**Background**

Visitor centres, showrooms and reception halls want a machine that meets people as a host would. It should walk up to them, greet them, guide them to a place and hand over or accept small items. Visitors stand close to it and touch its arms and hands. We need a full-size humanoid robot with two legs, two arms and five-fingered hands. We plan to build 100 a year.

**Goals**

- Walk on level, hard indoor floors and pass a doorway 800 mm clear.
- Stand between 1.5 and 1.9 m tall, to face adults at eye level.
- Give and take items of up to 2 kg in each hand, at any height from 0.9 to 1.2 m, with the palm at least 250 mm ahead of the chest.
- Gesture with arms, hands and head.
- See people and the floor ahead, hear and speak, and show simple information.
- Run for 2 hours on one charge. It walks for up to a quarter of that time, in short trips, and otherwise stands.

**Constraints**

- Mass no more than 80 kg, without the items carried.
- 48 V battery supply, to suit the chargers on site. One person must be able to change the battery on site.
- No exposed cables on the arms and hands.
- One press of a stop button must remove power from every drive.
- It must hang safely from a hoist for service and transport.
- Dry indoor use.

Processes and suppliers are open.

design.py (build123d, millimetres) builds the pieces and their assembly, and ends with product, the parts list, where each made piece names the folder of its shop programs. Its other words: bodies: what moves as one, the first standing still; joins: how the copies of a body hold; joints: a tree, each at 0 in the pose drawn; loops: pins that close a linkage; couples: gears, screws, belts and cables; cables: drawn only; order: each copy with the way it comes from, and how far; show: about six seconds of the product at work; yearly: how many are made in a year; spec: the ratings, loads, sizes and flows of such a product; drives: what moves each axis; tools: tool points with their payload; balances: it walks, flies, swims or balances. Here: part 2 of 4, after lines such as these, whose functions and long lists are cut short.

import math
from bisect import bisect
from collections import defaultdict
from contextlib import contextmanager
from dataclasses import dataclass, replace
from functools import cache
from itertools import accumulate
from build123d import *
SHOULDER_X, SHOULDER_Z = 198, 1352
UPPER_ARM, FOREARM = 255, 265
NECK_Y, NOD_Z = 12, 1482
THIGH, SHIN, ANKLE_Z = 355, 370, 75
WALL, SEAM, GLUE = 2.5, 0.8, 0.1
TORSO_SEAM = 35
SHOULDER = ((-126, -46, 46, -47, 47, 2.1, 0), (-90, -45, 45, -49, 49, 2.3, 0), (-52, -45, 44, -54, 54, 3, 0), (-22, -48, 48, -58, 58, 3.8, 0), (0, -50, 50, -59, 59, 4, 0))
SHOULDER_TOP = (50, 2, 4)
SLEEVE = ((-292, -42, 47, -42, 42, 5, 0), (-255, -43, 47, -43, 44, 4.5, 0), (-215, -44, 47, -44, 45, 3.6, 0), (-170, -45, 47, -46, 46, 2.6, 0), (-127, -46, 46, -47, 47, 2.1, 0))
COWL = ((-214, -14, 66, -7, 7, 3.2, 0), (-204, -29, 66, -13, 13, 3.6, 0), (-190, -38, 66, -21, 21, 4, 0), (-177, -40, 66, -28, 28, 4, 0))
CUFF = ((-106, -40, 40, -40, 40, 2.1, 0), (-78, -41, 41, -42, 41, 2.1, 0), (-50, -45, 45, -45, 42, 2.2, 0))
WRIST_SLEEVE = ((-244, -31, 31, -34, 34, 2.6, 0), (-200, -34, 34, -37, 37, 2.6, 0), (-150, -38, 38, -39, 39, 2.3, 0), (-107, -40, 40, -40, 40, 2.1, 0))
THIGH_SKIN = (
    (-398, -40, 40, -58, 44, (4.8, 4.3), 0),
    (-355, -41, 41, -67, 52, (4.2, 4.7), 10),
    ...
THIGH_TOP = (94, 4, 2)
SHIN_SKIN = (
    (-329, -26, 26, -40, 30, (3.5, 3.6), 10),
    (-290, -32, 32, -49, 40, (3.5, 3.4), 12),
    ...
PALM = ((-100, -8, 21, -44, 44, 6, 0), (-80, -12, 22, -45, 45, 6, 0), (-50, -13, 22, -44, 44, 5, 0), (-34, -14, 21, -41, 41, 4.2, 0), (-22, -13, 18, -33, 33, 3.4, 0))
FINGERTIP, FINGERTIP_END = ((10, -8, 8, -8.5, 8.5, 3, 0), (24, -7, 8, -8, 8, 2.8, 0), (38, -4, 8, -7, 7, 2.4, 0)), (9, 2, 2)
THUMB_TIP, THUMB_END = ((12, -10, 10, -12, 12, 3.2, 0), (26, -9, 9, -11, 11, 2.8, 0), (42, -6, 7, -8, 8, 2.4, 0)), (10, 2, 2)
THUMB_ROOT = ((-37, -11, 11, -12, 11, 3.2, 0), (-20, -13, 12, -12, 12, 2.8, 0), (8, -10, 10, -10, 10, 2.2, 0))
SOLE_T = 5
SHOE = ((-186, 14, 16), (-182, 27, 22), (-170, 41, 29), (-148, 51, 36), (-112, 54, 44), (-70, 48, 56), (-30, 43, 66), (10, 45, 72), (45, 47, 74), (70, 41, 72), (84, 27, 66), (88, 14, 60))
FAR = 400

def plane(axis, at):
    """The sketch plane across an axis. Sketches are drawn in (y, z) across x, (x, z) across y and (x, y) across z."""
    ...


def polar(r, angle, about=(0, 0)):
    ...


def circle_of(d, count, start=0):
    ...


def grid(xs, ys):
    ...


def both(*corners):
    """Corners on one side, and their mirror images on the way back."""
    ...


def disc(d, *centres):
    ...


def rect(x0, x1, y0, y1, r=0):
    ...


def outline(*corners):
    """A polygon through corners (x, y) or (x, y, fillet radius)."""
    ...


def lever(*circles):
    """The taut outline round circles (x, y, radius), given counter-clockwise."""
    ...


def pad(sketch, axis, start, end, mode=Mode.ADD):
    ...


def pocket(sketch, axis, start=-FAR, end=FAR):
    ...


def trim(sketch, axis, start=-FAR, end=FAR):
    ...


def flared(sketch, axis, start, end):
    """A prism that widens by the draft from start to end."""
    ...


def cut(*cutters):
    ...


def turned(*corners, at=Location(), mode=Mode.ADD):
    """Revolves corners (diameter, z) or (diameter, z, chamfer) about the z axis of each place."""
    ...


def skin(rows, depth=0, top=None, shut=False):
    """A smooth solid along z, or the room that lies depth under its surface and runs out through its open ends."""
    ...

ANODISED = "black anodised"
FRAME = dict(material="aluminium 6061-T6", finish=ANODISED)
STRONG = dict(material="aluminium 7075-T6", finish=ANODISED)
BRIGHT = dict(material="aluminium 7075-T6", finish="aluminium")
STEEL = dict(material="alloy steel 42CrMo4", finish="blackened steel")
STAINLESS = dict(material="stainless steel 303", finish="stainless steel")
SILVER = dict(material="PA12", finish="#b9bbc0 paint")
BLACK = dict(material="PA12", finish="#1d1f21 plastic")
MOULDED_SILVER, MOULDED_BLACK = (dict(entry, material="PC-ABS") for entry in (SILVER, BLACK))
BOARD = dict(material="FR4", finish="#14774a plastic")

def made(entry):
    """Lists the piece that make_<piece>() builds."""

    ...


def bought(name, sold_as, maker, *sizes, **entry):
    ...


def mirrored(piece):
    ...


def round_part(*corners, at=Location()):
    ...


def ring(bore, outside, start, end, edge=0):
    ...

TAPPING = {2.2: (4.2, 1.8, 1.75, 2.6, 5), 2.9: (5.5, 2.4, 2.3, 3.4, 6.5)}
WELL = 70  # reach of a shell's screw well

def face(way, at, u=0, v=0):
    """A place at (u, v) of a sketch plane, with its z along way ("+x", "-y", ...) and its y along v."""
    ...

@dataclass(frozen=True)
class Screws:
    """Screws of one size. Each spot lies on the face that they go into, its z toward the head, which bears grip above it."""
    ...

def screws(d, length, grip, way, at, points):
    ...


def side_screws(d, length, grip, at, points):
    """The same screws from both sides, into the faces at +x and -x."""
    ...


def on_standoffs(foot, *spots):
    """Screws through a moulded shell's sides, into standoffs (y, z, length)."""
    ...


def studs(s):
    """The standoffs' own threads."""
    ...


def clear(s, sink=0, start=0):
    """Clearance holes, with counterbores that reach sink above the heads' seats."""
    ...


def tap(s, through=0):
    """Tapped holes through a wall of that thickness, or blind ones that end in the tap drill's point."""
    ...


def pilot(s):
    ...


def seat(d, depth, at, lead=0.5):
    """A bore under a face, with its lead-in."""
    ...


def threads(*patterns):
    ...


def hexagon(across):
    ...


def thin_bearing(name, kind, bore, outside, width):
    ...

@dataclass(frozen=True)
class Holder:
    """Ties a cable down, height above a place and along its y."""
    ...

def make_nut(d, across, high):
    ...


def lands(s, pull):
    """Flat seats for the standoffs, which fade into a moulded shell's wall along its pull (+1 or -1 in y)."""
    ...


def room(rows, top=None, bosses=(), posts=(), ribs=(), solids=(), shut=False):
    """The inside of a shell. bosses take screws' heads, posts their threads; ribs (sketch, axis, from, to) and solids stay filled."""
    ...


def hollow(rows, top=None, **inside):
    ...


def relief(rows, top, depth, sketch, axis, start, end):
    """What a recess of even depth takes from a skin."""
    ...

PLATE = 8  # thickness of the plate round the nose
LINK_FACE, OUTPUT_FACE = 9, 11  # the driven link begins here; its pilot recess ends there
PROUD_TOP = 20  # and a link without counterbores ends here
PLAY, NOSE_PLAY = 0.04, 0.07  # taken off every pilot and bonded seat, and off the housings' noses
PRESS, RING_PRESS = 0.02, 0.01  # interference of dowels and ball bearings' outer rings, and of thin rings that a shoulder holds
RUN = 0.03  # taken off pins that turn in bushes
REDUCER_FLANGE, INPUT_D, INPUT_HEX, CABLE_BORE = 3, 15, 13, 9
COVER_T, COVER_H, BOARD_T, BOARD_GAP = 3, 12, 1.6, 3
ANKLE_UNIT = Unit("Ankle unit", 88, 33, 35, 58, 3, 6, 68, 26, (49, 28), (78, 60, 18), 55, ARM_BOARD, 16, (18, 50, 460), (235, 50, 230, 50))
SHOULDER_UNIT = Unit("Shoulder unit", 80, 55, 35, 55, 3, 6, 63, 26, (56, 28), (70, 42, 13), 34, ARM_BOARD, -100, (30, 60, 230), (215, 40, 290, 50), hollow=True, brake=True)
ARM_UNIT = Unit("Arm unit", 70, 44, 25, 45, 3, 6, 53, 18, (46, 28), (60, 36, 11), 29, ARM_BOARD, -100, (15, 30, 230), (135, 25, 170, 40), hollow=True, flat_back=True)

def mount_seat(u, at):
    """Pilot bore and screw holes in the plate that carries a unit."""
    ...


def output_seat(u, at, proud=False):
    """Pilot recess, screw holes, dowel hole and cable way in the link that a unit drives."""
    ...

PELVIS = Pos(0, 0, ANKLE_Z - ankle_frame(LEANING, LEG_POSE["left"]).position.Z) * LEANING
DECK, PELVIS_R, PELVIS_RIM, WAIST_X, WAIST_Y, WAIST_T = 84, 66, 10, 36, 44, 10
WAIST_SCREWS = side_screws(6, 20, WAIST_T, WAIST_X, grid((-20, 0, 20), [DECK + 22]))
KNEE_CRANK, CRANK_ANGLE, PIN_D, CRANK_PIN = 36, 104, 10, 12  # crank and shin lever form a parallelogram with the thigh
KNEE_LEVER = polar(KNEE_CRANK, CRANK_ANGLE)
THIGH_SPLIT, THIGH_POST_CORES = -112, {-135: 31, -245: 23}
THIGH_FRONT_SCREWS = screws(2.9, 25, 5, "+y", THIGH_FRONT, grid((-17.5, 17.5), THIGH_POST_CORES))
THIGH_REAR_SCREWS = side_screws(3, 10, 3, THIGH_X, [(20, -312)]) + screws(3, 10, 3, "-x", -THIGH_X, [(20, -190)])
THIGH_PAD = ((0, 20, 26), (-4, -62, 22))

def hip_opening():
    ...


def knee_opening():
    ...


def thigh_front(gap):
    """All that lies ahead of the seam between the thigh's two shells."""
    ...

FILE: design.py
def knee_recess(wall=0):
    """The scoop above the knee, or with a wall, what backs it."""
    with BuildPart() as part:
        loft([plane("y", y) * outline(*both((22 + out, -340), (14 + out, out - 318, 5 + out / 2))) for y, out in ((-55, wall), (-90, wall + 18))], ruled=True)
        add(skin(THIGH_SKIN, 3 + wall, THIGH_TOP), mode=Mode.SUBTRACT)
    return part.part


def plug_window():
    return flared(lever(*((y, z, r - 8) for y, z, r in THIGH_PAD)), "x", 50, 140)


def thigh_room():
    """The front shell's inside. Its four posts are cored down to the wall by stepped pins."""
    s, (core, free) = THIGH_FRONT_SCREWS, TAPPING[THIGH_FRONT_SCREWS.d][2:4]
    with BuildPart() as part:
        add(room(THIGH_SKIN, THIGH_TOP, solids=[knee_recess(WALL), *(round_part((0, 0), (6.4, 0), (7.4, -45), (0, -45), at=spot) for spot in s.spots)]))
        for spot in s.spots:
            depth = THIGH_POST_CORES[round(spot.position.Z)]
            turned((0, 1), (free + 0.2, 1), (free - 0.1, -11), (core + 0.05, -11.5), (core - 0.3, -depth), (0, -depth), at=spot)
    return part.part


@made(MOULDED_SILVER)
def make_left_thigh_shell():
    with BuildPart() as part:
        add(skin(THIGH_SKIN, 0, THIGH_TOP))
        add(thigh_front(0), mode=Mode.INTERSECT)
        cut(thigh_room(), hip_opening(), knee_opening(), knee_recess(), plug_window())
    return part.part


@cache
def thigh_rear():
    """The black rear shell. It is printed in two lengths, which are glued at a flange"""
    flange = relief(THIGH_SKIN, THIGH_TOP, 7, rect(-100, 100, 0, 120), "z", THIGH_SPLIT - 3, THIGH_SPLIT + 3)
    neck = relief(THIGH_SKIN, THIGH_TOP, 7, rect(34, 100, 0, 120), "z", -200, -322)
    with BuildPart() as part:
        hollow(THIGH_SKIN, THIGH_TOP, bosses=[THIGH_REAR_SCREWS], solids=[flange, neck])
        cut(thigh_front(SEAM), hip_opening(), knee_opening())
        # Room for the pitch bracket, and for the folded shin with its crank and rod
        pocket(rect(-100, 30, -95, 0, 20), "y", 50, FAR)
        pocket(rect(-70, 39, -330, -172, 24), "y", 33, FAR)
        clear(THIGH_REAR_SCREWS, sink=WELL)
    return part.part


@made(BLACK)
def make_left_thigh_back():
    with BuildPart() as part:
        add(thigh_rear())
        trim(disc(FAR), "z", THIGH_SPLIT, THIGH_SPLIT - FAR)
    return part.part


@made(BLACK)
def make_left_hip_back():
    with BuildPart() as part:
        add(thigh_rear())
        trim(disc(FAR), "z", THIGH_SPLIT + GLUE, FAR)
    return part.part


@made(BLACK)
def make_left_thigh_pad():
    """Covers the knee unit's plug."""
    with BuildPart() as part:
        pad(lever(*THIGH_PAD), "x", 40, 100)
        add(skin(THIGH_SKIN, -2.5, THIGH_TOP), mode=Mode.INTERSECT)
        add(skin(THIGH_SKIN, -GLUE, THIGH_TOP), mode=Mode.SUBTRACT)
    return part.part


@made(MOULDED_SILVER)
def make_right_thigh_shell():
    return mirrored(make_left_thigh_shell())


@made(BLACK)
def make_right_hip_back():
    return mirrored(make_left_hip_back())


@made(BLACK)
def make_right_thigh_back():
    return mirrored(make_left_thigh_back())


@made(BLACK)
def make_right_thigh_pad():
    return mirrored(make_left_thigh_pad())


SUPPORT_BEARING = thin_bearing("Support bearing", "thin-section", 80, 96, 8)
KNEE_BEARING = thin_bearing("Knee bearing", "full-complement", 25, 37, 7)

# ---------------------------------------------------------------- shin, ankle and foot
SHIN_X, ANKLE_CRANK, ROD_X, BALL_W = 18, 58, 39, 20
MOTOR_DROPS = {"upper": 120, "lower": 222}
ANKLE_SEATS = {"upper": face("-x", PLATE - SHIN_X, 0, -MOTOR_DROPS["upper"]), "lower": face("+x", SHIN_X - PLATE, 0, -MOTOR_DROPS["lower"])}
SHIN_SHELL_SCREWS = on_standoffs(SHIN_X, (0, -66, 22), (-2, -306, 8))
SHIN_HOLDERS = {1: Holder(face("+x", SHIN_X, 14, -67) * Rot(0, 0, 205)), -1: Holder(face("-x", -SHIN_X, -37, -168) * Rot(0, 0, 180))}
CROSS_Y, CROSS_X, FOOT_TOP = 25, 11.9, SOLE_T + 10 - ANKLE_Z
BLOCK_Y, HEEL_POST = CROSS_Y + 0.1, (33, 38)
BLOCK_SCREWS = {name: screws(5, 12, 4, "-z", FOOT_TOP, grid((-15, 15), [y])) for name, y in (("toe", -BLOCK_Y - 6), ("heel", BLOCK_Y + 8))}
SHOE_SCREWS = screws(2.9, 13, 6, "-z", FOOT_TOP, [*grid((-24, 24), [-120]), *both(HEEL_POST)])
ROD_SCREW = Screws(8, 30, BALL_W, (Pos(0, 0, -BALL_W / 2),), button=True)
HEEL_SCREWS = ROD_SCREW.at(face("+x", ROD_X, ANKLE_CRANK), face("-x", -ROD_X, ANKLE_CRANK))
ROD_END, ROD_START, ROD_THREAD = 30, 17, 20  # from the ball's centre to the end of its shank, and to the rod's tip


@made(STRONG)
def make_left_shin_frame():
    upper, lower = MOTOR_DROPS.values()
    with BuildPart() as part:
        pad(lever((0, 0, 24), (*KNEE_LEVER, 11)), "x", -SHIN_X, SHIN_X)
        pad(outline(*both((24, 0), (24, -40, 60), (50, 25 - upper, 60), (50, -lower - 26, 46), (17, -286, 24), (13, -SHIN - 13, 12.5))), "x", -SHIN_X, SHIN_X)
        pocket(rect(-4.5, 4.5, -34, 80, 4.2), "y")
        pocket(rect(-CROSS_X - 0.1, CROSS_X + 0.1, -SHIN - 40, 48 - SHIN, 6.5), "y")
        for place in ANKLE_SEATS.values():
            turned((0, 0), (ANKLE_UNIT.d + 2, 0), (ANKLE_UNIT.d + 2, -40), (0, -40), at=place, mode=Mode.SUBTRACT)
            mount_seat(ANKLE_UNIT, place)
        seat(37 - PRESS, 7, [face("+x", SHIN_X), face("-x", -SHIN_X)])  # bearings of size 6805
        pocket(disc(33), "x")
        seat(PIN_D, 2 * SHIN_X, [face("+x", SHIN_X, *spot) for spot in (KNEE_LEVER, (0, -SHIN))])
        tap(sum((holder.stud for holder in SHIN_HOLDERS.values()), studs(SHIN_SHELL_SCREWS)))
    return part.part


@made(STRONG)
def make_right_shin_frame():
    return mirrored(make_left_shin_frame())


def shin_front():
    """All that lies ahead of the shell's edge, with the tongue that slides under the thigh's shell."""
    with BuildPart() as part:
        pad(outline((-120, 23), (-62, 22), (-28, -38, 40), (10, -64, 8), (17, -100, 30), (17, -152, 20), (-30, -192, 20), (-32, -268, 20), (6, -296, 8), (6, -327, 4), (-120, -329.5)), "x", -90, 90)
        add(flared(rect(-12, 12, 10, 47, 1.5), "y", -30, -120))
    return part.part


def shin_room():
    return room(SHIN_SKIN, solids=lands(SHIN_SHELL_SCREWS, -1))


@made(MOULDED_SILVER)
def make_shin_shell():
    with BuildPart() as part:
        add(skin(SHIN_SKIN))
        add(shin_front(), mode=Mode.INTERSECT)
        cut(shin_room())
        clear(SHIN_SHELL_SCREWS, sink=WELL)
    return part.part


CRANK_TOP = ROD_X - BALL_W / 2 - (SHIN_X - PLATE)


@made(BRIGHT)
def make_ankle_crank():
    with BuildPart() as part:
        pad(lever((0, 0, 24), (0, -ANKLE_CRANK, 9)), "z", LINK_FACE, ANKLE_UNIT.link_top)
        pad(disc(15, (0, -ANKLE_CRANK)), "z", LINK_FACE, CRANK_TOP)
        output_seat(ANKLE_UNIT, Location())
        tap(ROD_SCREW.at(Pos(0, -ANKLE_CRANK, CRANK_TOP + BALL_W / 2)), through=CRANK_TOP - LINK_FACE)
    return part.part


def rod_length(which):
    return SHIN - MOTOR_DROPS[which] - 2 * ROD_START


@made(dict(material="stainless steel 304", finish="stainless steel"))
def make_upper_ankle_rod():
    return ring(0, 8, 0, rod_length("upper"), 0.5)


@made(dict(material="stainless steel 304", finish="stainless steel"))
def make_lower_ankle_rod():
    return ring(0, 8, 0, rod_length("lower"), 0.5)


def eye(ball, outside, width):
    """The ring of a rod end, about the x axis."""
    pad(disc(outside), "x", -width / 2, width / 2)
    Sphere(ball / 2 + 0.03, rotation=(0, 90, 0), mode=Mode.SUBTRACT)


def make_rod_end():
    with BuildPart() as part:
        turned((0, 8), (7, 8), (7, 13), (12.5, 16), (12.5, ROD_END), (8, ROD_END), (8, ROD_START - 1), (0, ROD_START - 1))
        eye(18, 24, 8)
    return part.part


def make_ball(ball, neck, bore, width):
    with BuildPart() as part:
        Sphere(ball / 2)
        pad(disc(neck), "z", -width / 2, width / 2)
        pocket(disc(bore + 0.1), "z")
    return part.part


ROD_END_NAME = "high-misalignment rod end M8, 8 mm bore, with spacers"
bought("Rod end", ROD_END_NAME, make_rod_end, grams=24, material="steel", finish="zinc steel", threads=[{"male": False, "d": 8, "pitch": 1.25, "from": [0, 0, ROD_END], "to": [0, 0, ROD_START - 1]}])
bought("Rod end ball", ROD_END_NAME, make_ball, 18, 10.5, 8, BALL_W, grams=17, material="steel", finish="chrome")
bought("Jam nut", "ISO4035 M8", make_nut, 8, 13, 4)


@made(STEEL)
def make_ankle_cross():
    d = PIN_D - RUN
    with BuildPart() as part:
        turned((0, CROSS_Y + 9), (d, CROSS_Y + 9, 0.5), (d, CROSS_Y), (26, CROSS_Y, 4), (26, -CROSS_Y, 4), (d, -CROSS_Y), (d, -CROSS_Y - 9, 0.5), (0, -CROSS_Y - 9))
        trim(rect(-CROSS_X, CROSS_X, -20, 20), "z")
        pocket(disc(PIN_D + 2), "x")
    return part.part


def foot_block():
    return outline(*both((22, FOOT_TOP), (22, FOOT_TOP + 17, 4), (10, FOOT_TOP + 30, 12), (10, 10, 9.9)))


@made(STRONG)
def make_toe_block():
    with BuildPart() as part:
        pad(foot_block(), "y", -BLOCK_Y, -BLOCK_Y - 12)
        seat(PIN_D + 2, 12, face("+y", -BLOCK_Y), 0.3)
        tap(BLOCK_SCREWS["toe"])
    return part.part


@made(STRONG)
def make_heel_block():
    """The rear roll bearing, and the bar on which both rods pull."""
    bar = ROD_X - BALL_W / 2
    with BuildPart() as part:
        pad(foot_block(), "y", BLOCK_Y, ANKLE_CRANK - 8)
        pad(rect(-bar, bar, -10, 8, 1), "y", ANKLE_CRANK - 8, ANKLE_CRANK + 8)
        seat(PIN_D + 2, 11, face("-y", BLOCK_Y), 0.3)
        tap(BLOCK_SCREWS["heel"])
        tap(HEEL_SCREWS)
    return part.part


def footprint(margin):
    toe, heel = SHOE[0][0], SHOE[-1][0]
    return outline(*both((51 + margin, toe - margin, 42 + margin), (56 + margin, -118, 120), (41 + margin, -28, 150), (51 + margin, heel + margin, 38 + margin)))


@made(STRONG)
def make_foot_plate():
    with BuildPart() as part:
        pad(footprint(-8), "z", SOLE_T - ANKLE_Z, FOOT_TOP)
        for y0, y1 in ((-165, -130), (-110, -48)):
            for x0, x1 in ((-29, -4), (4, 29)):
                pocket(rect(x0, x1, y0, y1, 7), "z", FOOT_TOP - 6, 0)
        clear(BLOCK_SCREWS["toe"] + BLOCK_SCREWS["heel"], sink=10)
        clear(SHOE_SCREWS, sink=10)
    return part.part


@made(dict(material="rubber NR", finish="black rubber"))
def make_sole():
    with BuildPart() as part:
        pad(footprint(0), "z", -ANKLE_Z, SOLE_T - ANKLE_Z)
        # The foot's screws are reached through the sole
        pocket(disc(10, *(tuple(spot.position)[:2] for s in (SHOE_SCREWS, *BLOCK_SCREWS.values()) for spot in s.spots)), "z")
    return part.part


@made(BLACK)
def make_shoe():
    rows = tuple((-y, -half, half, -12, high, (2.7, 5), 0) for y, half, high in reversed(SHOE))
    lying = Pos(0, 0, SOLE_T - ANKLE_Z - 1) * Rot(90, 0, 0)
    ribs = [(rect(s * HEEL_POST[0], s * 60, 13, 40), "z", -HEEL_POST[1] - 1.5, 1.5 - HEEL_POST[1]) for s in (1, -1)]
    with BuildPart() as part:
        add(lying * skin(rows))
        trim(outline((-200, SOLE_T - ANKLE_Z), (100, SOLE_T - ANKLE_Z), (100, -15), (-25, -36, 30), (-62, -25, 10), (-74, 10), (-200, 10)), "x")
        add(lying * room(rows, posts=[SHOE_SCREWS.at(lying.inverse())], ribs=ribs, shut=True), mode=Mode.SUBTRACT)
        pilot(SHOE_SCREWS)
    return part.part


# ---------------------------------------------------------------- shoulder and upper arm
SIDE_X = 96  # inner face of the torso's side plates
QUARTER = Rot(0, 0, 90)
SHOULDER_SEAT = face("+x", SIDE_X - SHOULDER_X)
ABDUCT_Y, TWIST_Z, ELBOW_X, TURN_Z = -25, -116, 20, -102
ABDUCT_SEAT, TWIST_SEAT, ELBOW_SEAT, TURN_SEAT = face("-y", ABDUCT_Y), face("-z", TWIST_Z) * QUARTER, face("+x", ELBOW_X), face("-z", TURN_Z) * QUARTER
SPACER_D, SPACER_TOP, SPACER_BORE = 58, 49, 36
BRACKET_T, FORK_T = 7, 12
TUBE_D, TUBE_TOP, TUBE_FLAT, YOKE_T = 80, -51, 38, 7
TUBE_SCREWS = screws(2.5, 12, YOKE_T, "+z", TUBE_TOP, [polar(TUBE_D / 2 - 2.5, a) for a in (30, 90, 150, 210, 270, 330)])
CAP_SCREWS = side_screws(3, 8, 3, TUBE_FLAT, grid((-6.5, 6.5), [TWIST_Z - 4]))  # the inner two are driven with the arm raised
FORK_Z = TWIST_Z - SPACER_TOP
SLEEVE_SCREWS = screws(3, 10, 3, "+y", SPACER_D / 2, grid((-7, 7), [FORK_Z - FORK_T / 2]))
COWL_SCREWS = screws(3, 10, 3, "-x", ELBOW_X + LINK_FACE, grid([0], (-192, -203)))
DISC_SEAT = face("+x", ELBOW_X + ARM_UNIT.link_top, 0, -UPPER_ARM) * Rot(0, 0, -90)
DISC_SCREWS = screws(2, 8, 3, "+z", 0, grid((-14, 14), [11]))


def spacer_screws(grip):
    return screws(4, 20 if grip > 10 else 16, grip, "+z", SPACER_TOP, circle_of(47, 4, 45))


def spacer(u):
    with BuildPart() as part:
        turned((0, LINK_FACE), (SPACER_D, LINK_FACE, 1), (SPACER_D, SPACER_TOP, 0.5), (SPACER_BORE + 4 - PLAY, SPACER_TOP), (SPACER_BORE + 4 - PLAY, SPACER_TOP + 2, 0.4), (SPACER_BORE, SPACER_TOP + 2), (SPACER_BORE, PROUD_TOP), (0, PROUD_TOP))
        output_seat(u, Location(), proud=True)
        tap(spacer_screws(BRACKET_T))
    return part.part


@made(FRAME)
def make_shoulder_spacer():
    return spacer(SHOULDER_UNIT)


@made(FRAME)
def make_elbow_spacer():
    return spacer(ARM_UNIT)


def spacer_seat(at, thick):
    seat(SPACER_BORE + 4, thick, at * Pos(0, 0, SPACER_TOP) * Rot(180, 0, 0))
    clear(spacer_screws(thick).at(at))


@made(STRONG)
def make_left_shoulder_bracket():
    base, front, half = SIDE_X - SHOULDER_X + SPACER_TOP, ABDUCT_Y - SHOULDER_UNIT.link_top, 27
    with BuildPart() as part:
        pad(outline((base, -half), (half, -half, half - 0.1), (half, half, half - 0.1), (base, half)), "y", front, ABDUCT_Y - LINK_FACE)
        pad(rect(base, base + BRACKET_T, -half, half), "y", front, half)
        spacer_seat(SHOULDER_SEAT, BRACKET_T)
        output_seat(SHOULDER_UNIT, ABDUCT_SEAT)
        pocket(rect(0, FAR, -6.5, 6.5), "x")  # the way of the arm's cable
    return part.part


@made(STRONG)
def make_right_shoulder_bracket():
    return mirrored(make_left_shoulder_bracket())


@made(STRONG)
def make_arm_yoke():
    with BuildPart() as part:
        turned((44, TUBE_TOP + YOKE_T), (TUBE_D, TUBE_TOP + YOKE_T), (TUBE_D, TUBE_TOP), (ARM_UNIT.d + 0.4, TUBE_TOP), (ARM_UNIT.d + 0.4, TUBE_TOP - 2, 0.4), (44, TUBE_TOP - 2))
        pad(outline(*both((40, 40, 39.9), (40, -18, 18), (17, -37, 4.2), (17, TUBE_TOP + YOKE_T, 4.2), (22, TUBE_TOP + YOKE_T), (22, TUBE_TOP))), "y", ABDUCT_Y - PLATE, ABDUCT_Y)
        mount_seat(SHOULDER_UNIT, ABDUCT_SEAT)
        clear(TUBE_SCREWS)
    return part.part


@made(FRAME)
def make_arm_tube():
    with BuildPart() as part:
        turned((ARM_UNIT.d + 0.5, TUBE_TOP, 0.3), (TUBE_D, TUBE_TOP), (TUBE_D, TWIST_Z - PLATE, 0.5), (0, TWIST_Z - PLATE), (0, TWIST_Z), (ARM_UNIT.d + 0.5, TWIST_Z))
        for s in (1, -1):
            pocket(rect(-20, 20, TWIST_Z - 20, TWIST_Z + 2), "x", s * TUBE_FLAT, s * FAR)
        mount_seat(ARM_UNIT, TWIST_SEAT)
        tap(CAP_SCREWS)
        tap(TUBE_SCREWS)
    return part.part


@cache
def shoulder_cap():
    slot = 1.5 + SHOULDER_UNIT.link_top - ABDUCT_Y
    with BuildPart() as part:
        hollow(SHOULDER, SHOULDER_TOP, bosses=[CAP_SCREWS], ribs=[(rect(-20, 20, -70, 70), "z", -72, -69)])
        pocket(disc(TUBE_D + 0.4), "z", -75, -66)
        pocket(rect(-slot, slot, -28, 90, 14), "x", 0, 90)
        pocket(rect(-slot, slot, -60, 90, 14), "x", -90, 0)
        clear(CAP_SCREWS, sink=WELL)
    return part.part


def half_of(whole, axis, side, at=0):
    with BuildPart() as part:
        add(whole)
        trim(rect(-FAR, FAR, -FAR, 2000), axis, at + side * SEAM / 2, side * FAR)
    return part.part


@made(SILVER)
def make_left_cap_front():
    return half_of(shoulder_cap(), "y", -1)


@made(SILVER)
def make_left_cap_rear():
    return half_of(shoulder_cap(), "y", 1)


@made(SILVER)
def make_right_cap_front():
    return mirrored(make_left_cap_front())


@made(SILVER)
def make_right_cap_rear():
    return mirrored(make_left_cap_rear())


@made(SILVER)
def make_shoulder_band():
    """Lies on the roll drum between the cap's two lobes."""
    with BuildPart() as part:
        turned((SHOULDER_UNIT.d + GLUE, -2), (SHOULDER_UNIT.d + 3.4, -2, 0.8), (SHOULDER_UNIT.d + 3.4, -54, 0.8), (SHOULDER_UNIT.d + GLUE, -54))
        trim(outline((0, 0), polar(90, 45), polar(90, 135)), "z")
    return part.part


@made(STRONG)
def make_elbow_fork():
    half, out = SPACER_D / 2, ELBOW_X + ARM_UNIT.link_top
    with BuildPart() as part:
        pad(outline((-half, -half, 16), (12, -half), (26.5, -20, 8), (out, -20), (out, 20), (26.5, 20, 8), (12, half), (-half, half, 16)), "z", FORK_Z - FORK_T, FORK_Z)
        pad(outline(*both((20, FORK_Z), (20, -UPPER_ARM - 20, 19.9))), "x", ELBOW_X + LINK_FACE, out)
        spacer_seat(TWIST_SEAT, FORK_T)
        output_seat(ARM_UNIT, Pos(0, 0, -UPPER_ARM) * ELBOW_SEAT)
        seat(CABLE_BORE, 3, DISC_SEAT, 1.5)
        tap(SLEEVE_SCREWS.at(Location(), Rot(0, 0, 180)), through=13)
        for s in (COWL_SCREWS, DISC_SCREWS.at(DISC_SEAT, DISC_SEAT * Rot(0, 0, 180))):
            tap(s, through=ARM_UNIT.link_top - LINK_FACE)
    return part.part


@made(BLACK)
def make_elbow_cowl():
    """Closes the gap between the sleeve and the elbow's drum."""
    with BuildPart() as part:
        hollow(COWL, bosses=[COWL_SCREWS])
        trim(outline(*((x, y) for y, x in both((FAR, -FAR), (FAR, 12), (8, 12), (8, ELBOW_X + LINK_FACE)))), "z")
        clear(COWL_SCREWS, sink=WELL)
    return part.part


@cache
def arm_sleeve():
    plinth = [(-16, -212), (38, -212), (36, -284), (11, -284)]
    crown = [(-6, -220), (33, -220), (31, -268), (15, -268)]
    with BuildPart() as elbow_pad:
        loft([plane("x", x) * outline(*((y, z, 6) for y, z in corners)) for x, corners in ((38, plinth), (52, crown))])
        add(skin(SLEEVE, WALL / 2), mode=Mode.SUBTRACT)
    with BuildPart() as part:
        hollow(SLEEVE, bosses=[SLEEVE_SCREWS])
        add(elbow_pad.part)
        pocket(outline((-60, -172), (-40, -178, 12), (8, -289, 5), (33, -289, 8), (46, -266), (60, -266), (60, -310), (-60, -310)), "x")
        pocket(outline((-60, -182), (-14, -182, 20), (22, -275), (22, -310), (-60, -310)), "y")
        pocket(rect(-60, 36, -310, -252, 6), "y", 30, FAR)
        clear(SLEEVE_SCREWS, sink=WELL)
    return part.part


@made(SILVER)
def make_left_outer_sleeve():
    return half_of(arm_sleeve(), "x", 1)


@made(SILVER)
def make_left_inner_sleeve():
    return half_of(arm_sleeve(), "x", -1)


@made(SILVER)
def make_right_outer_sleeve():
    return mirrored(make_left_outer_sleeve())


@made(SILVER)
def make_right_inner_sleeve():
    return mirrored(make_left_inner_sleeve())


@made(BLACK)
def make_elbow_disc():
    with BuildPart() as part:
        turned((0, 0), (78, 0), (78, 3, 1.5), (0, 3))
        pocket(outline(*both((50, 50), (50, 16), (4.5, 16), (4.5, -4.5, 4))), "z")
        clear(DISC_SCREWS)
    return part.part


# ---------------------------------------------------------------- forearm and wrist
FOOT_Z = TURN_Z - ARM_UNIT.back
TONGUE_SCREWS = ARM_UNIT.cover_screws_through(3).at(ELBOW_SEAT)
TURN_SCREWS = ARM_UNIT.cover_screws_through(PLATE).at(TURN_SEAT)
CUFF_SCREWS = screws(3, 8, 2.5, "-z", TURN_Z, [polar(ARM_UNIT.mount_circle / 2, a) for a in (30, 150, 210, 330)])
SPINE_X, SPINE_T, PAD_Z, PAD_LENGTH = 21.5, 7, -183, 126
WRIST_LEVER, SERVO_Y, SERVO_Z, WRIST_BALL_W = 17, 20, -132, 13
WRIST_CHEEK = SERVO_Y - WRIST_BALL_W / 2
FOREARM_SCREWS = screws(3, 8, 3, "+x", SPINE_X, [(0, -118), (0, -215)])
PAD_SCREWS = screws(3, 8, WALL, "-x", -SPINE_X, grid((-39, 39), (PAD_Z - 28, PAD_Z + 28)))
BALL_SCREW = screws(3, 18, WRIST_BALL_W, "+z", -WRIST_BALL_W / 2, [(0, 0)])
SERVO_SCREWS = BALL_SCREW.at(face("+y", SERVO_Y, WRIST_LEVER, SERVO_Z), face("-y", -SERVO_Y, WRIST_LEVER, SERVO_Z))
HAND_Z = PALM[-1][0]
HAND_SCREWS = screws(2.9, 13, 5, "+z", HAND_Z, grid((-4, 8), (-19, 19)))


@made(STRONG)
def make_forearm_yoke():
    with BuildPart() as part:
        turned((38, FOOT_Z), (ARM_UNIT.d, FOOT_Z), (ARM_UNIT.d, FOOT_Z + PLATE), (38, FOOT_Z + PLATE))
        pad(outline(*both((35, 35, 34.9), (35, -16, 16), (16, -31, 4.2), (16, FOOT_Z + PLATE, 4.2), (20.5, FOOT_Z + PLATE), (20.5, FOOT_Z))), "x", ELBOW_X, ELBOW_X + PLATE)
        mount_seat(ARM_UNIT, ELBOW_SEAT)
        clear(TURN_SCREWS)
    return part.part


@made(BLACK)
def make_elbow_tongue():
    """A dish over the elbow unit's plug and cable."""
    rim = ELBOW_X + ARM_UNIT.back
    with BuildPart() as part:
        loft([plane("x", rim - depth) * lever((0, 0, 40 - inset), (-14, -31, 18 - inset), (14, -31, 18 - inset)) for depth, inset in ((0, 0), (7, 0), (12, 5))], ruled=True)
        pocket(lever((0, 0, 35), (0, -25, 20)), "x", rim - 9.5, rim)
        turned((0, COVER_H), (8, COVER_H), (8, COVER_H + 9.6), (0, COVER_H + 9.6), at=TONGUE_SCREWS.spots)
        clear(TONGUE_SCREWS, sink=12)
    return part.part


@cache
def cuff():
    with BuildPart() as part:
        hollow(CUFF, ribs=[(rect(-60, 60, -60, 60), "z", TURN_Z - CUFF_SCREWS.grip, TURN_Z)])
        pocket(disc(ARM_UNIT.nose + 0.6), "z")
        pocket(outline((-60, -68), (-8, -51, 30), (60, -51), (60, 0), (-60, 0)), "x")
        clear(CUFF_SCREWS)
    return part.part


@made(SILVER)
def make_cuff_front():
    return half_of(cuff(), "y", -1)


@made(SILVER)
def make_cuff_rear():
    return half_of(cuff(), "y", 1)


@made(FRAME)
def make_forearm_frame():
    top, under = TURN_Z - LINK_FACE, TURN_Z - PROUD_TOP
    with BuildPart() as part:
        pad(outline(*both((20, top), (20, PAD_Z + 36, 5.5), (43, PAD_Z + 36, 3), (43, PAD_Z - 36, 3), (14, PAD_Z - 36, 5.5), (7.5, 20 - FOREARM, 10), (7.5, -FOREARM - 7.5, 7.4))), "x", -SPINE_X, SPINE_T - SPINE_X)
        pocket(rect(-30, 30, PAD_Z - 18, PAD_Z + 24, 8), "x")
        pad(outline(*both((20, top), (20, under), (WRIST_CHEEK, under, 5.2), (WRIST_CHEEK, SERVO_Z - 5))), "x", -SPINE_X, SPINE_X)
        pocket(rect(SPINE_T - SPINE_X, SPINE_X - SPINE_T, PAD_Z, under, 4.1), "y")
        pad(disc(10, (0, -215)), "x", -SPINE_X, SPINE_X)
        pad(disc(14, (0, -FOREARM)), "x", -SPINE_X, 12 - SPINE_X)
        seat(10, 12, face("-x", -SPINE_X, 0, -FOREARM), 0.3)
        output_seat(ARM_UNIT, TURN_SEAT, proud=True)
        tap(FOREARM_SCREWS.at(Location(), Rot(0, 0, 180)))
        tap(PAD_SCREWS, through=SPINE_T)
        tap(SERVO_SCREWS)
    return part.part


@made(SILVER)
def make_forearm_sleeve():
    with BuildPart() as part:
        hollow(WRIST_SLEEVE, bosses=[FOREARM_SCREWS])
        pocket(rect(-SPINE_X - WALL - 0.6, SPINE_X + WALL + 0.6, -FOREARM, PAD_Z + PAD_LENGTH / 2 + 0.6, 9), "y", 15, FAR)
        pocket(rect(-SPINE_X - WALL - 0.6, SPINE_X + WALL + 0.6, -FOREARM, PAD_Z + PAD_LENGTH / 2 + 0.6, 9), "y", -FAR, -15)
        clear(FOREARM_SCREWS, sink=WELL)
    return half_of(part.part, "x", 1)


PAD_SEATS = [Plane((0, 0, PAD_Z), (0, 0, s), (0, s, 0)).location for s in (1, -1)]


@made(BLACK)
def make_forearm_pad():
    long, wide = PAD_LENGTH / 2, SPINE_X + WALL
    with BuildPart() as part:
        pad(rect(-long, long, -wide, wide, 9), "z", 30, 47)
        chamfer(part.edges().group_by(Axis.Z)[-1], 3.5)
        pocket(rect(WALL - long, long - WALL, -SPINE_X, SPINE_X, 6.5), "z", 0, 43.6)
        clear(PAD_SCREWS.at(PAD_SEATS[0].inverse()))
    return part.part


@made(STAINLESS)
def make_wrist_cross():
    d, shoulder, groove = 8 - RUN, 12.1 - SPINE_X, -SPINE_X - 0.1
    with BuildPart() as part:
        turned((0, 6), (19, 6, 1), (19, shoulder, 1), (d, shoulder), (d, groove), (6, groove), (6, groove - 0.75), (d, groove - 0.75), (d, groove - 2.4, 0.4), (0, groove - 2.4))
        trim(rect(-8.4, 8.4, -20, 20), "z")
        pocket(disc(5 - PRESS), "x")
    return part.part


@made(STRONG)
def make_wrist_flange():
    with BuildPart() as part:
        pad(rect(-8, 13, -24, 24), "z", HAND_Z, HAND_Z + HAND_SCREWS.grip)
        pad(outline((-7, HAND_Z + 1), (13, HAND_Z + 1), (13, HAND_Z + 7, 4.5), (WRIST_LEVER + 5, -3, 4), (WRIST_LEVER + 5, 5, 4), (-7, 7, 6.5)), "y", -WRIST_CHEEK, WRIST_CHEEK)
        pocket(rect(-30, 30, -8.5, 8.5), "z", HAND_Z + HAND_SCREWS.grip, 20)
        pocket(disc(5 + PLAY), "y")
        tap(BALL_SCREW.at(face("+y", SERVO_Y, WRIST_LEVER), face("-y", -SERVO_Y, WRIST_LEVER)), through=5)
        clear(HAND_SCREWS)
    return part.part


SERVO_SPAN = FOREARM + SERVO_Z


def make_wrist_servo_case():
    with BuildPart() as part:
        turned((0, -4), (3.4, -4), (3.4, -11), (16, -11, 1), (16, -88, 1), (4.06, -88), (4.06, -30), (0, -30))
        eye(9, 13, 3.5)
    return part.part


def make_wrist_servo_rod():
    with BuildPart() as part:
        turned((0, 4), (3.4, 4), (3.4, 12), (4, 12), (4, SERVO_SPAN - 55), (0, SERVO_SPAN - 55))
        eye(9, 13, 3.5)
    return part.part


WRIST_SERVO = "linear servo actuator with ball ends, 16 mm, 44 mm stroke, 200 N, 24 V 1 A"
bought("Wrist servo case", WRIST_SERVO, make_wrist_servo_case, grams=70, material="aluminium", finish=ANODISED)
bought("Wrist servo rod", WRIST_SERVO, make_wrist_servo_rod, grams=10, material="steel", finish="chrome")
bought("Wrist servo ball", WRIST_SERVO, make_ball, 9, 4.4, 3, WRIST_BALL_W, grams=3, material="steel", finish="chrome")

# ---------------------------------------------------------------- hand
# A finger is drawn about its knuckle
KNUCKLE, FINGER_YS, PHALANX = (11, -110), (-30, -10, 10, 30), 38
FINGER_LEVER, LINK_ARM, ANCHOR_ANGLE, TIP_ANGLE, PULL_ANGLE = 7, 6.5, -50, 220, 225
ANCHOR, TIP_PIN, PULL_PIN = polar(LINK_ARM, ANCHOR_ANGLE), polar(LINK_ARM, TIP_ANGLE), polar(FINGER_LEVER, PULL_ANGLE)
FINGER_LINK = math.dist(ANCHOR, (TIP_PIN[0], TIP_PIN[1] - PHALANX))
PULL_X, PULL_Y, BED_X, PALM_SEAM, PALM_HOLE = -6, 4.3, -14, 12, (1, 28)
TIGHT = 0.05  # the spring pins' holes lie so much under their nominal size
FINGER_SCREW = screws(2.2, 9.5, 5, "+x", BED_X, [(0, 64)])
KNUCKLE_SCREW = screws(2.2, 9.5, 3.3, "-x", BED_X, [(0, 13.5)])
PALM_SCREWS = screws(2.2, 6.5, 2, "+x", PALM_SEAM, grid((-8, 8), [-29]))
THUMB_SEAT, THUMB_TILT, THUMB_LENGTH, THUMB_SERVO = Pos(-27, -26, -44), 27, 48, (16, 18)


@made(BLACK)
def make_finger_base():
    with BuildPart() as part:
        pad(rect(-8, 8, 11, 68), "x", BED_X, BED_X + 2.5)
        pad(outline((BED_X, 11), (4.4, 11), (4.4, 18), (BED_X + 5, 45), (BED_X, 45)), "y", -9.8, 9.8)
        pocket(rect(BED_X + 2.5, 10, -7.3, 7.8), "z", 16, FAR)
        pad(lever((0, 0, 4.5), (*ANCHOR, 3), (1.9, 12, 3)), "y", -5.7, 2.7)
        pocket(rect(-20, 20, -20, 7), "y", -1.05, 1.05)
        pocket(rect(PULL_X - 4, 10, PULL_Y - 1.55, PULL_Y + 1.55), "z", 9, 17)
        pocket(disc(3.2), "y")
        pocket(disc(2 - TIGHT, ANCHOR), "y")
        pilot(KNUCKLE_SCREW)
        clear(FINGER_SCREW)
    return part.part

def make_finger_servo_case():
    with BuildPart() as part:
        pad(rect(BED_X + 2.5, 0, -7, 7.5, 1), "z", 16, 60)
        pad(rect(-4, 4, 58, 68), "x", BED_X + 2.5, BED_X + FINGER_SCREW.grip)
        pocket(rect(PULL_X - 2.03, PULL_X + 2.03, PULL_Y - 1.28, PULL_Y + 1.28), "z", 0, 38)
        clear(FINGER_SCREW)
    return part.part


def make_finger_servo_rod():
    with BuildPart() as part:
        pad(rect(PULL_X - 2, PULL_X + 2, 0, 32), "y", PULL_Y - 1.25, PULL_Y + 1.25)
        pad(lever((PULL_X - 1.2, 0, 2.4), (PULL_X + 1.2, 0, 2.4)), "y", PULL_Y - 1.25, PULL_Y + 1.25)
        pocket(lever((PULL_X - 1.2, 0, 1.03), (PULL_X + 1.2, 0, 1.03)), "y")
    return part.part


FINGER_SERVO = "micro linear servo actuator, 10 mm stroke, 100 N, 8 V 0.5 A"
bought("Finger servo case", FINGER_SERVO, make_finger_servo_case, grams=21, material="aluminium", finish="aluminium")
bought("Finger servo rod", FINGER_SERVO, make_finger_servo_rod, grams=3, material="steel", finish="steel")


@made(BLACK)
def make_finger_root():
    with BuildPart() as part:
        pad(outline((5, 6, 5), (-8, 6, 6), (-9, -10), (-8, 8 - PHALANX), (-6, -PHALANX - 6, 5), (7, -PHALANX - 6, 6), (9, -14, 8), (5, -5)), "y", -9, 9)
        trim(rect(-9.5, 9.5, -9, 9, 4), "z")
        pocket(rect(-6, 6, -6, 6), "z")
        pocket(outline((0, 0), (10, 0), (5, -27), (0, -27)), "y", -1.05, 1.05)
        pocket(rect(-20, 20, -11, 20), "y", -6, 6)
        pocket(outline((-20, -60), (20, -60), (20, 9 - PHALANX), (-20, 13 - PHALANX)), "y", -6, 6)
        pocket(disc(3 - TIGHT, (0, 0), (0, -PHALANX)), "y")
        pocket(disc(2 - TIGHT, PULL_PIN), "y")
    return part.part


@made(BLACK)
def make_fingertip():
    with BuildPart() as part:
        add(Rot(0, 180, 0) * skin(FINGERTIP, 0, FINGERTIP_END))
        pad(lever((0, 0, 6), (*TIP_PIN, 2.8), (0, -9, 6)), "y", -5.7, 5.7)
        pocket(rect(-20, 20, -8, 20), "y", -1.05, 1.05)
        pocket(disc(3.2), "y")
        pocket(disc(2 - TIGHT, TIP_PIN), "y")
    return part.part


@made(dict(material="stainless steel 304", finish="stainless steel"))
def make_finger_link():
    ends = (0, 0), (0, FINGER_LINK)
    with BuildPart() as part:
        pad(rect(-1.5, 1.5, 0, FINGER_LINK), "z", -0.75, 0.75)
        pad(disc(5, *ends), "z", -0.75, 0.75)
        pocket(disc(2.2, *ends), "z")
    return part.part


HORN, HORN_TOP = 11, 3.4  # the thumb servos' hexagon output
HORN_SCREW = Screws(3, 6, 2, (Pos(0, 0, HORN_TOP),), button=True)


def make_thumb_servo_shaft():
    with BuildPart() as part:
        pad(disc(8), "z", -6, 0.4)
        pad(hexagon(HORN), "z", 0.4, HORN_TOP)
        tap(HORN_SCREW)
    return part.part


THUMB_SERVO_NAME = "micro planetary servo actuator 16 x 18, 1 N m peak, 8 V 0.6 A"
bought("Thumb servo case", THUMB_SERVO_NAME, round_part, (8.06, 0), (THUMB_SERVO[0], 0), (THUMB_SERVO[0], -THUMB_SERVO[1], 0.5), (0, -THUMB_SERVO[1]), (0, -6.05), (8.06, -6.05), grams=17, material="steel", finish="blackened steel")
bought("Thumb servo shaft", THUMB_SERVO_NAME, make_thumb_servo_shaft, grams=4, material="steel", finish="steel", threads=threads(HORN_SCREW))
SWING_SEAT, THUMB_BEND_SEAT = Rot(0, 180, 0), face("+y", 7)


def thumb_servo_seat(at):
    d, length = THUMB_SERVO
    turned((0, 0), (d + 0.2, 0), (d + 0.2, -length), (0, -length), at=at, mode=Mode.SUBTRACT)


def shaft_seat(at):
    extrude(at * hexagon(HORN + 0.1), amount=HORN_TOP, mode=Mode.SUBTRACT)
    clear(HORN_SCREW.at(at), sink=WELL)


THUMB_KNUCKLE = Rot(0, THUMB_TILT, 0) * Pos(0, 0, -THUMB_LENGTH)
THUMB_LEAD, THUMB_HOLE = Rot(0, 27, 0), (-20, -58)  # the way of the bend servo's lead


@made(BLACK)
def make_thumb_root():
    with BuildPart() as part:
        add(Rot(0, THUMB_TILT, 0) * skin(THUMB_ROOT))
        extrude(THUMB_KNUCKLE * THUMB_BEND_SEAT * lever((0, 0, 10.5), (0, 10, 8)), amount=-19.5)
        pocket(rect(-40, 40, -40, 40), "z", -0.4, 40)
        thumb_servo_seat(THUMB_KNUCKLE * THUMB_BEND_SEAT)
        shaft_seat(SWING_SEAT)
        turned((0, 0), (3, 0), (3, 36), (0, 36), at=THUMB_KNUCKLE * THUMB_LEAD, mode=Mode.SUBTRACT)
    return part.part


@made(BLACK)
def make_thumb_tip():
    with BuildPart() as part:
        add(Rot(0, 180, 0) * skin(THUMB_TIP, 0, THUMB_END))
        pad(lever((0, 0, 9.5), (0, -17, 7)), "y", 7.4, 7 + HORN_TOP + HORN_SCREW.grip)
        shaft_seat(THUMB_BEND_SEAT)
    return part.part


@cache
def palm_wall():
    bed = KNUCKLE[0] + BED_X
    with BuildPart() as part:
        hollow(PALM, ribs=[(rect(-60, 60, -120, 0), "x", -30, bed), (rect(-60, 60, -60, 60), "z", -36, 0)])
        pocket(disc(8, PALM_HOLE), "z", -40, 0)
    return part.part


@made(BLACK)
def make_left_palm():
    (x, y, z), knuckles = THUMB_SEAT.position, [Pos(KNUCKLE[0], across, KNUCKLE[1]) for across in FINGER_YS]
    with BuildPart() as part:
        add(palm_wall())
        pocket(rect(-60, 60, -120, 0), "x", PALM_SEAM, FAR)
        loft([plane("z", at) * lever((x, y, r), (-14, y + 6, r - 1)) for at, r in ((z, 11.5), (z + 14, 11.5), (z + 20, 9.5))], ruled=True)
        thumb_servo_seat(THUMB_SEAT * SWING_SEAT)
        pocket(disc(5, (y + 3, z + 4.5)), "x", x, 5)
        pocket(disc(3, THUMB_HOLE), "x")
        pilot(FINGER_SCREW.at(*knuckles))
        clear(KNUCKLE_SCREW.at(*knuckles), sink=10)
        pilot(HAND_SCREWS)
        pilot(PALM_SCREWS)
    return part.part


@made(BLACK)
def make_left_hand_back():
    with BuildPart() as part:
        add(palm_wall())
        trim(rect(-60, 60, -120, 0), "x", PALM_SEAM, FAR)
        clear(PALM_SCREWS, sink=20)
    return part.part


@made(BLACK)
def make_right_palm():
    return mirrored(make_left_palm())


@made(BLACK)
def make_right_hand_back():
    return mirrored(make_left_hand_back())


# ---------------------------------------------------------------- torso frame
FLOOR_Z, TOP_Z, TOP_T, FRAME_FRONT, FRAME_REAR = 1022, 1400, 10, -70, 85
OUTER_X, FLOOR_TOP, ROOF = SIDE_X + PLATE, FLOOR_Z + PLATE, TOP_Z + TOP_T
TRAY_Y, TRAY_Z = -38, (1075, 1285)
BATTERY_X, BATTERY_Y, BATTERY_Z = 82, (26, 106), (1066, 1290)
EYE_BOLT, FAN_AT = (90, TORSO_SEAM), (2, 1212)
FLOOR_SCREWS = screws(5, 16, PLATE, "+z", FLOOR_Z, grid((-WAIST_X - WAIST_T / 2, WAIST_X + WAIST_T / 2), (-40, 5, 50)))
SIDE_SCREWS = side_screws(4, 16, PLATE, SIDE_X, grid((-55, 5, 65), [FLOOR_Z + PLATE / 2]))
TRAY_SCREWS = side_screws(4, 16, PLATE, SIDE_X, grid([TRAY_Y + PLATE / 2], (1125, 1278)))
TOP_SCREWS = screws(4, 20, TOP_T, "+z", TOP_Z, grid((-SIDE_X - PLATE / 2, SIDE_X + PLATE / 2), (-30, 0, 52)))
RAIL_Y = (BATTERY_Y[0] + FRAME_REAR) / 2
RAIL_SEATS = [Pos(0, RAIL_Y, BATTERY_Z[0]), Pos(0, RAIL_Y, BATTERY_Z[1] + 0.5) * Rot(180, 0, 0)]
RAIL_SCREWS = screws(4, 16, PLATE, "+x", SIDE_X, grid((-10, 10), [6]))
BATTERY_SCREWS = screws(4, 10, 3, "+y", FRAME_REAR, grid((-89, 89), (BATTERY_Z[0] + 5, BATTERY_Z[1] - 4.5)))
FAN_SCREWS = screws(3, 16, 10, "+z", 0, [(-20, -20), (20, -20), (20, 20), (-20, 20)])
FAN_SEAT = face("+x", OUTER_X, *FAN_AT)
SHELL_SCREWS = {
    "Belly cover": on_standoffs(OUTER_X, (TORSO_SEAM - 8, 1068, 15), (TORSO_SEAM - 8, 1105, 14)),
    "Chest shell": on_standoffs(OUTER_X, (TORSO_SEAM - 8, 1160, 15), (TORSO_SEAM - 8, 1272, 34)),
    "Back shell": on_standoffs(OUTER_X, (TORSO_SEAM + 8, 1160, 15), (TORSO_SEAM + 8, 1272, 34)),
}
LOWER_BACK_SCREWS = side_screws(3, 10, 3, OUTER_X, [(76, 1045), (76, 1130)])
ARMHOLE_SCREWS = screws(3, 10, 3, "+x", OUTER_X, grid((-44, 56), (1336, 1372)))
GRILLE_SCREWS = screws(3, 10, 3, "+x", OUTER_X, [(-4, 1172), (6, 1251)])
COLLAR_SCREWS = screws(3, 10, 3, "+z", ROOF, [*grid((-62, 62), [-26]), *grid((-68, 68), [54])])
NECK_SEAT = Pos(0, NECK_Y, TOP_Z)
NECK_MOUNT = screws(3, 16, TOP_T, "+z", 0, circle_of(39, 4, 45))
NECK_OUT = 14  # from the neck servo's mounting face to its output face
NECK_OUTPUT = screws(3, 16, 10, "+z", NECK_OUT, circle_of(20, 4, 45))
SPACER_H, TO_CHEEK = 10, Pos(-WAIST_X - WAIST_T / 2, 0)
WAIST_HOLDER, TRAY_HOLDER = Holder(face("-x", WAIST_X, 26, 1012) * Rot(0, 0, 180), 22), Holder(face("+y", TRAY_Y + PLATE, 44, 1100), 22)
DOCK_X, DOCK_Z, POWER_BUTTON = 70, 1082, (0, 1180)
MINUS_X, PLUS_X = DOCK_X - 5, DOCK_X + 5
DOCK_SCREWS = screws(3, 12, 5, "+z", FLOOR_TOP, grid((DOCK_X - 7, DOCK_X + 7), [36]))
MAIN_BOARD, POWER_BOARD = (165, 135), (160, 76)
MAIN_SEAT, POWER_SEAT = face("-y", TRAY_Y - SPACER_H, 0, 1208), Pos(0, -26, FLOOR_TOP + SPACER_H)
POWER_PLUGS = dict(inlet=(42, -27), coil=(64, -22), bus=(8, -29), stop=(0, -12), leg=(14, 28), arm=(54, 26), leg_bus=(34, 30), arm_bus=(71, 12))
MAIN_PLUGS = dict(supply=(-50, -58), computers=(-30, 58), bus=(20, -58), host=(30, 58), neck=(0, 58), fan=(62, 58))
# Cased units: size, the face that they stand on
CASES = {
    "Perception computer": ((86, 100, 46), face("+y", TRAY_Y + PLATE, -46, 1200), "perception computer module with heat sink, 24 V 60 W", 780),
    "Motion computer": ((86, 100, 40), face("+y", TRAY_Y + PLATE, 46, 1200), "x86 motion computer with heat sink, 24 V 35 W", 620),
    "Converter": ((90, 26, 26), face("-y", TRAY_Y, -34, 1104), "DC-DC converter 48 V to 24 V 15 A and 8 V 8 A, with input fuse", 260),
    "Contactor": ((44, 26, 38), face("-y", TRAY_Y, 52, 1104), "DC contactor 48 V 100 A with precharge and 80 A fuse, coil 24 V", 210),
    "Inertial sensor": ((36, 24, 13), Pos(0, 55, FLOOR_TOP), "inertial measurement unit, 5 V 0.1 A", 30),
}


def case_screws(name):
    return screws(3, 10, 3, "+z", 0, grid([0], (-CASES[name][0][1] / 2 - 5, CASES[name][0][1] / 2 + 5)))


def board_holes(size):
    return grid((6 - size[0] / 2, size[0] / 2 - 6), (6 - size[1] / 2, size[1] / 2 - 6))


def board_screws(size):
    return screws(3, 18, SPACER_H + BOARD_T, "+z", -SPACER_H, board_holes(size))


@made(STRONG)
def make_waist_cheek():
    """A wedge between the leaning pelvis and the level floor."""
    on_pelvis = lambda y, z, r=0: (*tuple((PELVIS * Pos(0, y, z)).position)[1:], r)
    with BuildPart() as part:
        pad(outline(on_pelvis(-WAIST_Y, DECK), on_pelvis(WAIST_Y, DECK), on_pelvis(WAIST_Y, DECK + 16, 7), (62, 992, 8), (62, FLOOR_Z), (CAMERA_Y, FLOOR_Z), (CAMERA_Y, 948, 4), on_pelvis(-WAIST_Y, DECK + 16, 7)), "x", -WAIST_T / 2, WAIST_T / 2)
        pocket(outline((-34, 972, 7), (30, 988, 6.5), (30, 1003, 6.5), (-34, 1003, 7)), "x")
        clear(WAIST_SCREWS.at(TO_CHEEK * PELVIS))
        tap(FLOOR_SCREWS.at(TO_CHEEK))
        tap(BRACKET_SCREWS.at(TO_CHEEK))
        tap(WAIST_HOLDER.stud.at(TO_CHEEK), through=WAIST_T)
    return part.part


@made(FRAME)
def make_torso_floor():
    with BuildPart() as part:
        pad(rect(-SIDE_X, SIDE_X, FRAME_FRONT, FRAME_REAR), "z", FLOOR_Z, FLOOR_TOP)
        pocket(rect(-28, 28, -30, 30, 9), "z", FLOOR_Z, FLOOR_TOP)
        clear(FLOOR_SCREWS)
        tap(SIDE_SCREWS)
        tap(board_screws(POWER_BOARD).at(POWER_SEAT) + case_screws("Inertial sensor").at(CASES["Inertial sensor"][1]) + DOCK_SCREWS, through=PLATE)
    return part.part


@made(FRAME)
def make_left_torso_side():
    with BuildPart() as part:
        pad(outline((FRAME_FRONT, FLOOR_Z), (FRAME_REAR, FLOOR_Z), (FRAME_REAR, 1320, 40), (64, TOP_Z), (-48, TOP_Z), (FRAME_FRONT, 1290, 60)), "x", SIDE_X, OUTER_X)
        for window in (rect(-56, 12, 1044, 1112, 10), rect(36, 66, 1090, 1148, 10), rect(36, 66, 1172, 1260, 10), rect(-58, -40, 1136, 1266, 8.5), disc(46, FAN_AT)):
            pocket(window, "x")
        mount_seat(SHOULDER_UNIT, Pos(SHOULDER_X, 0, SHOULDER_Z) * SHOULDER_SEAT)
        clear(SIDE_SCREWS + TRAY_SCREWS + RAIL_SCREWS.at(*RAIL_SEATS))
        tap(TOP_SCREWS)
        tap(sum(map(studs, SHELL_SCREWS.values()), LOWER_BACK_SCREWS + ARMHOLE_SCREWS + GRILLE_SCREWS + FAN_SCREWS.at(FAN_SEAT)), through=PLATE)
    return part.part


@made(FRAME)
def make_right_torso_side():
    return mirrored(make_left_torso_side())


@made(FRAME)
def make_torso_top():
    with BuildPart() as part:
        pad(rect(-OUTER_X, OUTER_X, -44, 64, 6), "z", TOP_Z, ROOF)
        pocket(disc(31, (0, NECK_Y)), "z", TOP_Z, ROOF)
        pocket(disc(14, (0, NECK_Y + 36), (0, -34)), "z", TOP_Z, ROOF)
        clear(TOP_SCREWS)
        clear(NECK_MOUNT.at(NECK_SEAT))
        tap(COLLAR_SCREWS, through=TOP_T)
        tap(screws(10, TOP_T, 0, "+z", ROOF, both(EYE_BOLT)), through=TOP_T)
    return part.part


@made(FRAME)
def make_board_tray():
    with BuildPart() as part:
        pad(rect(-SIDE_X, SIDE_X, *TRAY_Z), "y", TRAY_Y, TRAY_Y + PLATE)
        for x in (-46, 46):
            pocket(rect(x - 34, x + 34, 1160, 1240, 10), "y")
        tap(TRAY_SCREWS)
        tap(TRAY_HOLDER.stud.at(Location(), Pos(-2 * TRAY_HOLDER.at.position.X, 0)), through=PLATE)
        tap(sum((case_screws(name).at(case[1]) for name, case in CASES.items()), board_screws(MAIN_BOARD).at(MAIN_SEAT)), through=PLATE)
    return part.part


@made(FRAME)
def make_battery_rail():
    half = FRAME_REAR - RAIL_Y
    with BuildPart() as part:
        pad(outline((SIDE_X, -6), (SIDE_X, 12), (BATTERY_X + 0.4, 12), (BATTERY_X + 0.4, 0), (BATTERY_X - 12, 0), (BATTERY_X - 12, -6)), "y", -half, half)
        tap(RAIL_SCREWS, through=SIDE_X - BATTERY_X)
        tap(BATTERY_SCREWS.at(*(place.inverse() for place in RAIL_SEATS)))
    return part.part


def plain_board(size):
    with BuildPart() as part:
        pad(rect(-size[0] / 2, size[0] / 2, -size[1] / 2, size[1] / 2), "z", 0, BOARD_T)
        pocket(disc(3.2, *board_holes(size)), "z")
    return part.part


@made(BOARD)
def make_main_board():
    return plain_board(MAIN_BOARD)


@made(BOARD)
def make_power_board():
    return plain_board(POWER_BOARD)


def make_case(name):
    wide, long, high = CASES[name][0]
    with BuildPart() as part:
        pad(rect(-wide / 2, wide / 2, -long / 2, long / 2, 3), "z", 0, high)
        pad(rect(-7, 7, -long / 2 - 10, long / 2 + 10, 3), "z", 0, 3)
        if "computer" in name:
            for y in range(-40, 41, 10):
                pocket(rect(-wide, wide, y - 3, y + 3), "z", high - 12, high)
        clear(case_screws(name))
    return part.part


DOOR_SCREWS = screws(3, 8, 3, "+y", BATTERY_Y[1], grid((-55, 55), (1095, 1262)))


def make_battery():
    with BuildPart() as part:
        pad(rect(-BATTERY_X, BATTERY_X, *BATTERY_Y, 6), "z", *BATTERY_Z)
        for z in (BATTERY_Z[0], BATTERY_Z[1] - 10):
            pad(rect(-94, 94, z, z + 10), "y", FRAME_REAR, FRAME_REAR + BATTERY_SCREWS.grip)
        pad(disc(12, POWER_BUTTON), "y", BATTERY_Y[1], BATTERY_Y[1] + 20)
        clear(BATTERY_SCREWS)
        tap(DOOR_SCREWS)
    return part.part


def make_battery_socket():
    with BuildPart() as part:
        pad(outline((14, FLOOR_TOP), (42, FLOOR_TOP), (42, FLOOR_TOP + DOCK_SCREWS.grip), (BATTERY_Y[0], FLOOR_TOP + DOCK_SCREWS.grip, 6), (BATTERY_Y[0], DOCK_Z + 12), (14, DOCK_Z + 12)), "x", DOCK_X - 12, DOCK_X + 12)
        pocket(disc(6.2, (MINUS_X, DOCK_Z), (PLUS_X, DOCK_Z)), "y")
        clear(DOCK_SCREWS)
    return part.part


def make_fan():
    with BuildPart() as part:
        pad(rect(-25, 25, -25, 25, 4), "z", 0, FAN_SCREWS.grip)
        pocket(disc(13, *circle_of(33, 6)), "z")
        clear(FAN_SCREWS)
    return part.part


def make_eye_bolt():
    with BuildPart() as part:
        turned((0, -TOP_T), (10, -TOP_T, 1), (10, 0), (15, 0), (15, 3), (9, 6), (9, 34), (5, 37), (0, 37))
        with Locations(face("+y", 0, 0, 50)):
            Torus(15, 3.5)
    return part.part


for name, (size, place, sold_as, grams) in CASES.items():
    bought(name, sold_as, make_case, name, grams=grams, material="aluminium", finish="aluminium")
bought("Battery", "lithium-ion battery pack 48 V 14.6 Ah, 700 Wh, 80 A peak, in a hard case with threaded inserts, protection board, thermistor and on/off button", make_battery, grams=5200, material="ABS", finish="dark grey plastic", threads=threads(DOOR_SCREWS))
bought("Battery socket", "two-pole blind-mate battery socket on a foot, 48 V 100 A", make_battery_socket, grams=45, material="PA6-GF30", finish="black plastic")
bought("Grommet", "rubber cable grommet 9 x 14 x 10", round_part, (9, 1.2), (17, 1.2), (17, 0), (14.08, 0), (14.08, -TOP_T, 0.5), (9, -TOP_T), grams=1, material="rubber NBR", finish="black rubber")
bought("Fan", "fan 50 x 10, 24 V 2 W", make_fan, grams=22, material="PBT-GF30", finish="black plastic")
bought("Eye bolt", "long-shank lifting eye bolt M10", make_eye_bolt, grams=55, material="stainless steel", finish="stainless steel", threads=[{"male": True, "d": 10, "pitch": 1.5, "from": [0, 0, 0], "to": [0, 0, -TOP_T]}])
bought("Board spacer", "nylon spacer 3.2 x 6 x 10", ring, 3.2, 6, -SPACER_H, 0, grams=0.3, material="PA6", finish="white plastic")

# ---------------------------------------------------------------- torso shells
CAMERA_Y = -52
DEPTH_SEAT = Pos(0, -71, 939) * Rot(122, 0, 0)
DEPTH_SCREWS = screws(3, 8, 3, "-z", 0, grid((-22.5, 22.5), [0]))
BRACKET_SCREWS = screws(3, 10, 4, "-y", CAMERA_Y, grid((-WAIST_X - WAIST_T / 2, WAIST_X + WAIST_T / 2), (966, 988)))
COLLAR_CAMERAS = [face("-y", y, x, 1415) for x, y in ((0, -74), (54, -72), (-54, -72))]
STOP_SEAT = face("+y", 119, 0, 1345)
BELT_Z, COLLAR_Z, ARMHOLE_X, POCKET_Y = 1148, 1390, 121, -120
MICROPHONE_Z = 1050
MICROPHONE_SEAT = face("+y", POCKET_Y + WALL + GLUE, 0, MICROPHONE_Z)


def make_depth_camera():
    with BuildPart() as part:
        pad(rect(-45, 45, -10, 10, 9.9), "z", 0, 19)
        pocket(disc(10, (-22, 0), (22, 0)), "z", 18, 19)
        pocket(disc(4, (-5, 0), (5, 0)), "z", 18, 19)
        tap(DEPTH_SCREWS)
    return part.part


def make_microphones():
    with BuildPart() as part:
        pad(rect(-56, 56, -6, 6, 2), "z", 0, 3)
    return part.part


bought("Depth camera", "stereo depth camera 90 x 20 x 19, USB 5 V 0.7 A", make_depth_camera, grams=70, material="aluminium", finish="#34383c plastic", threads=threads(DEPTH_SCREWS))
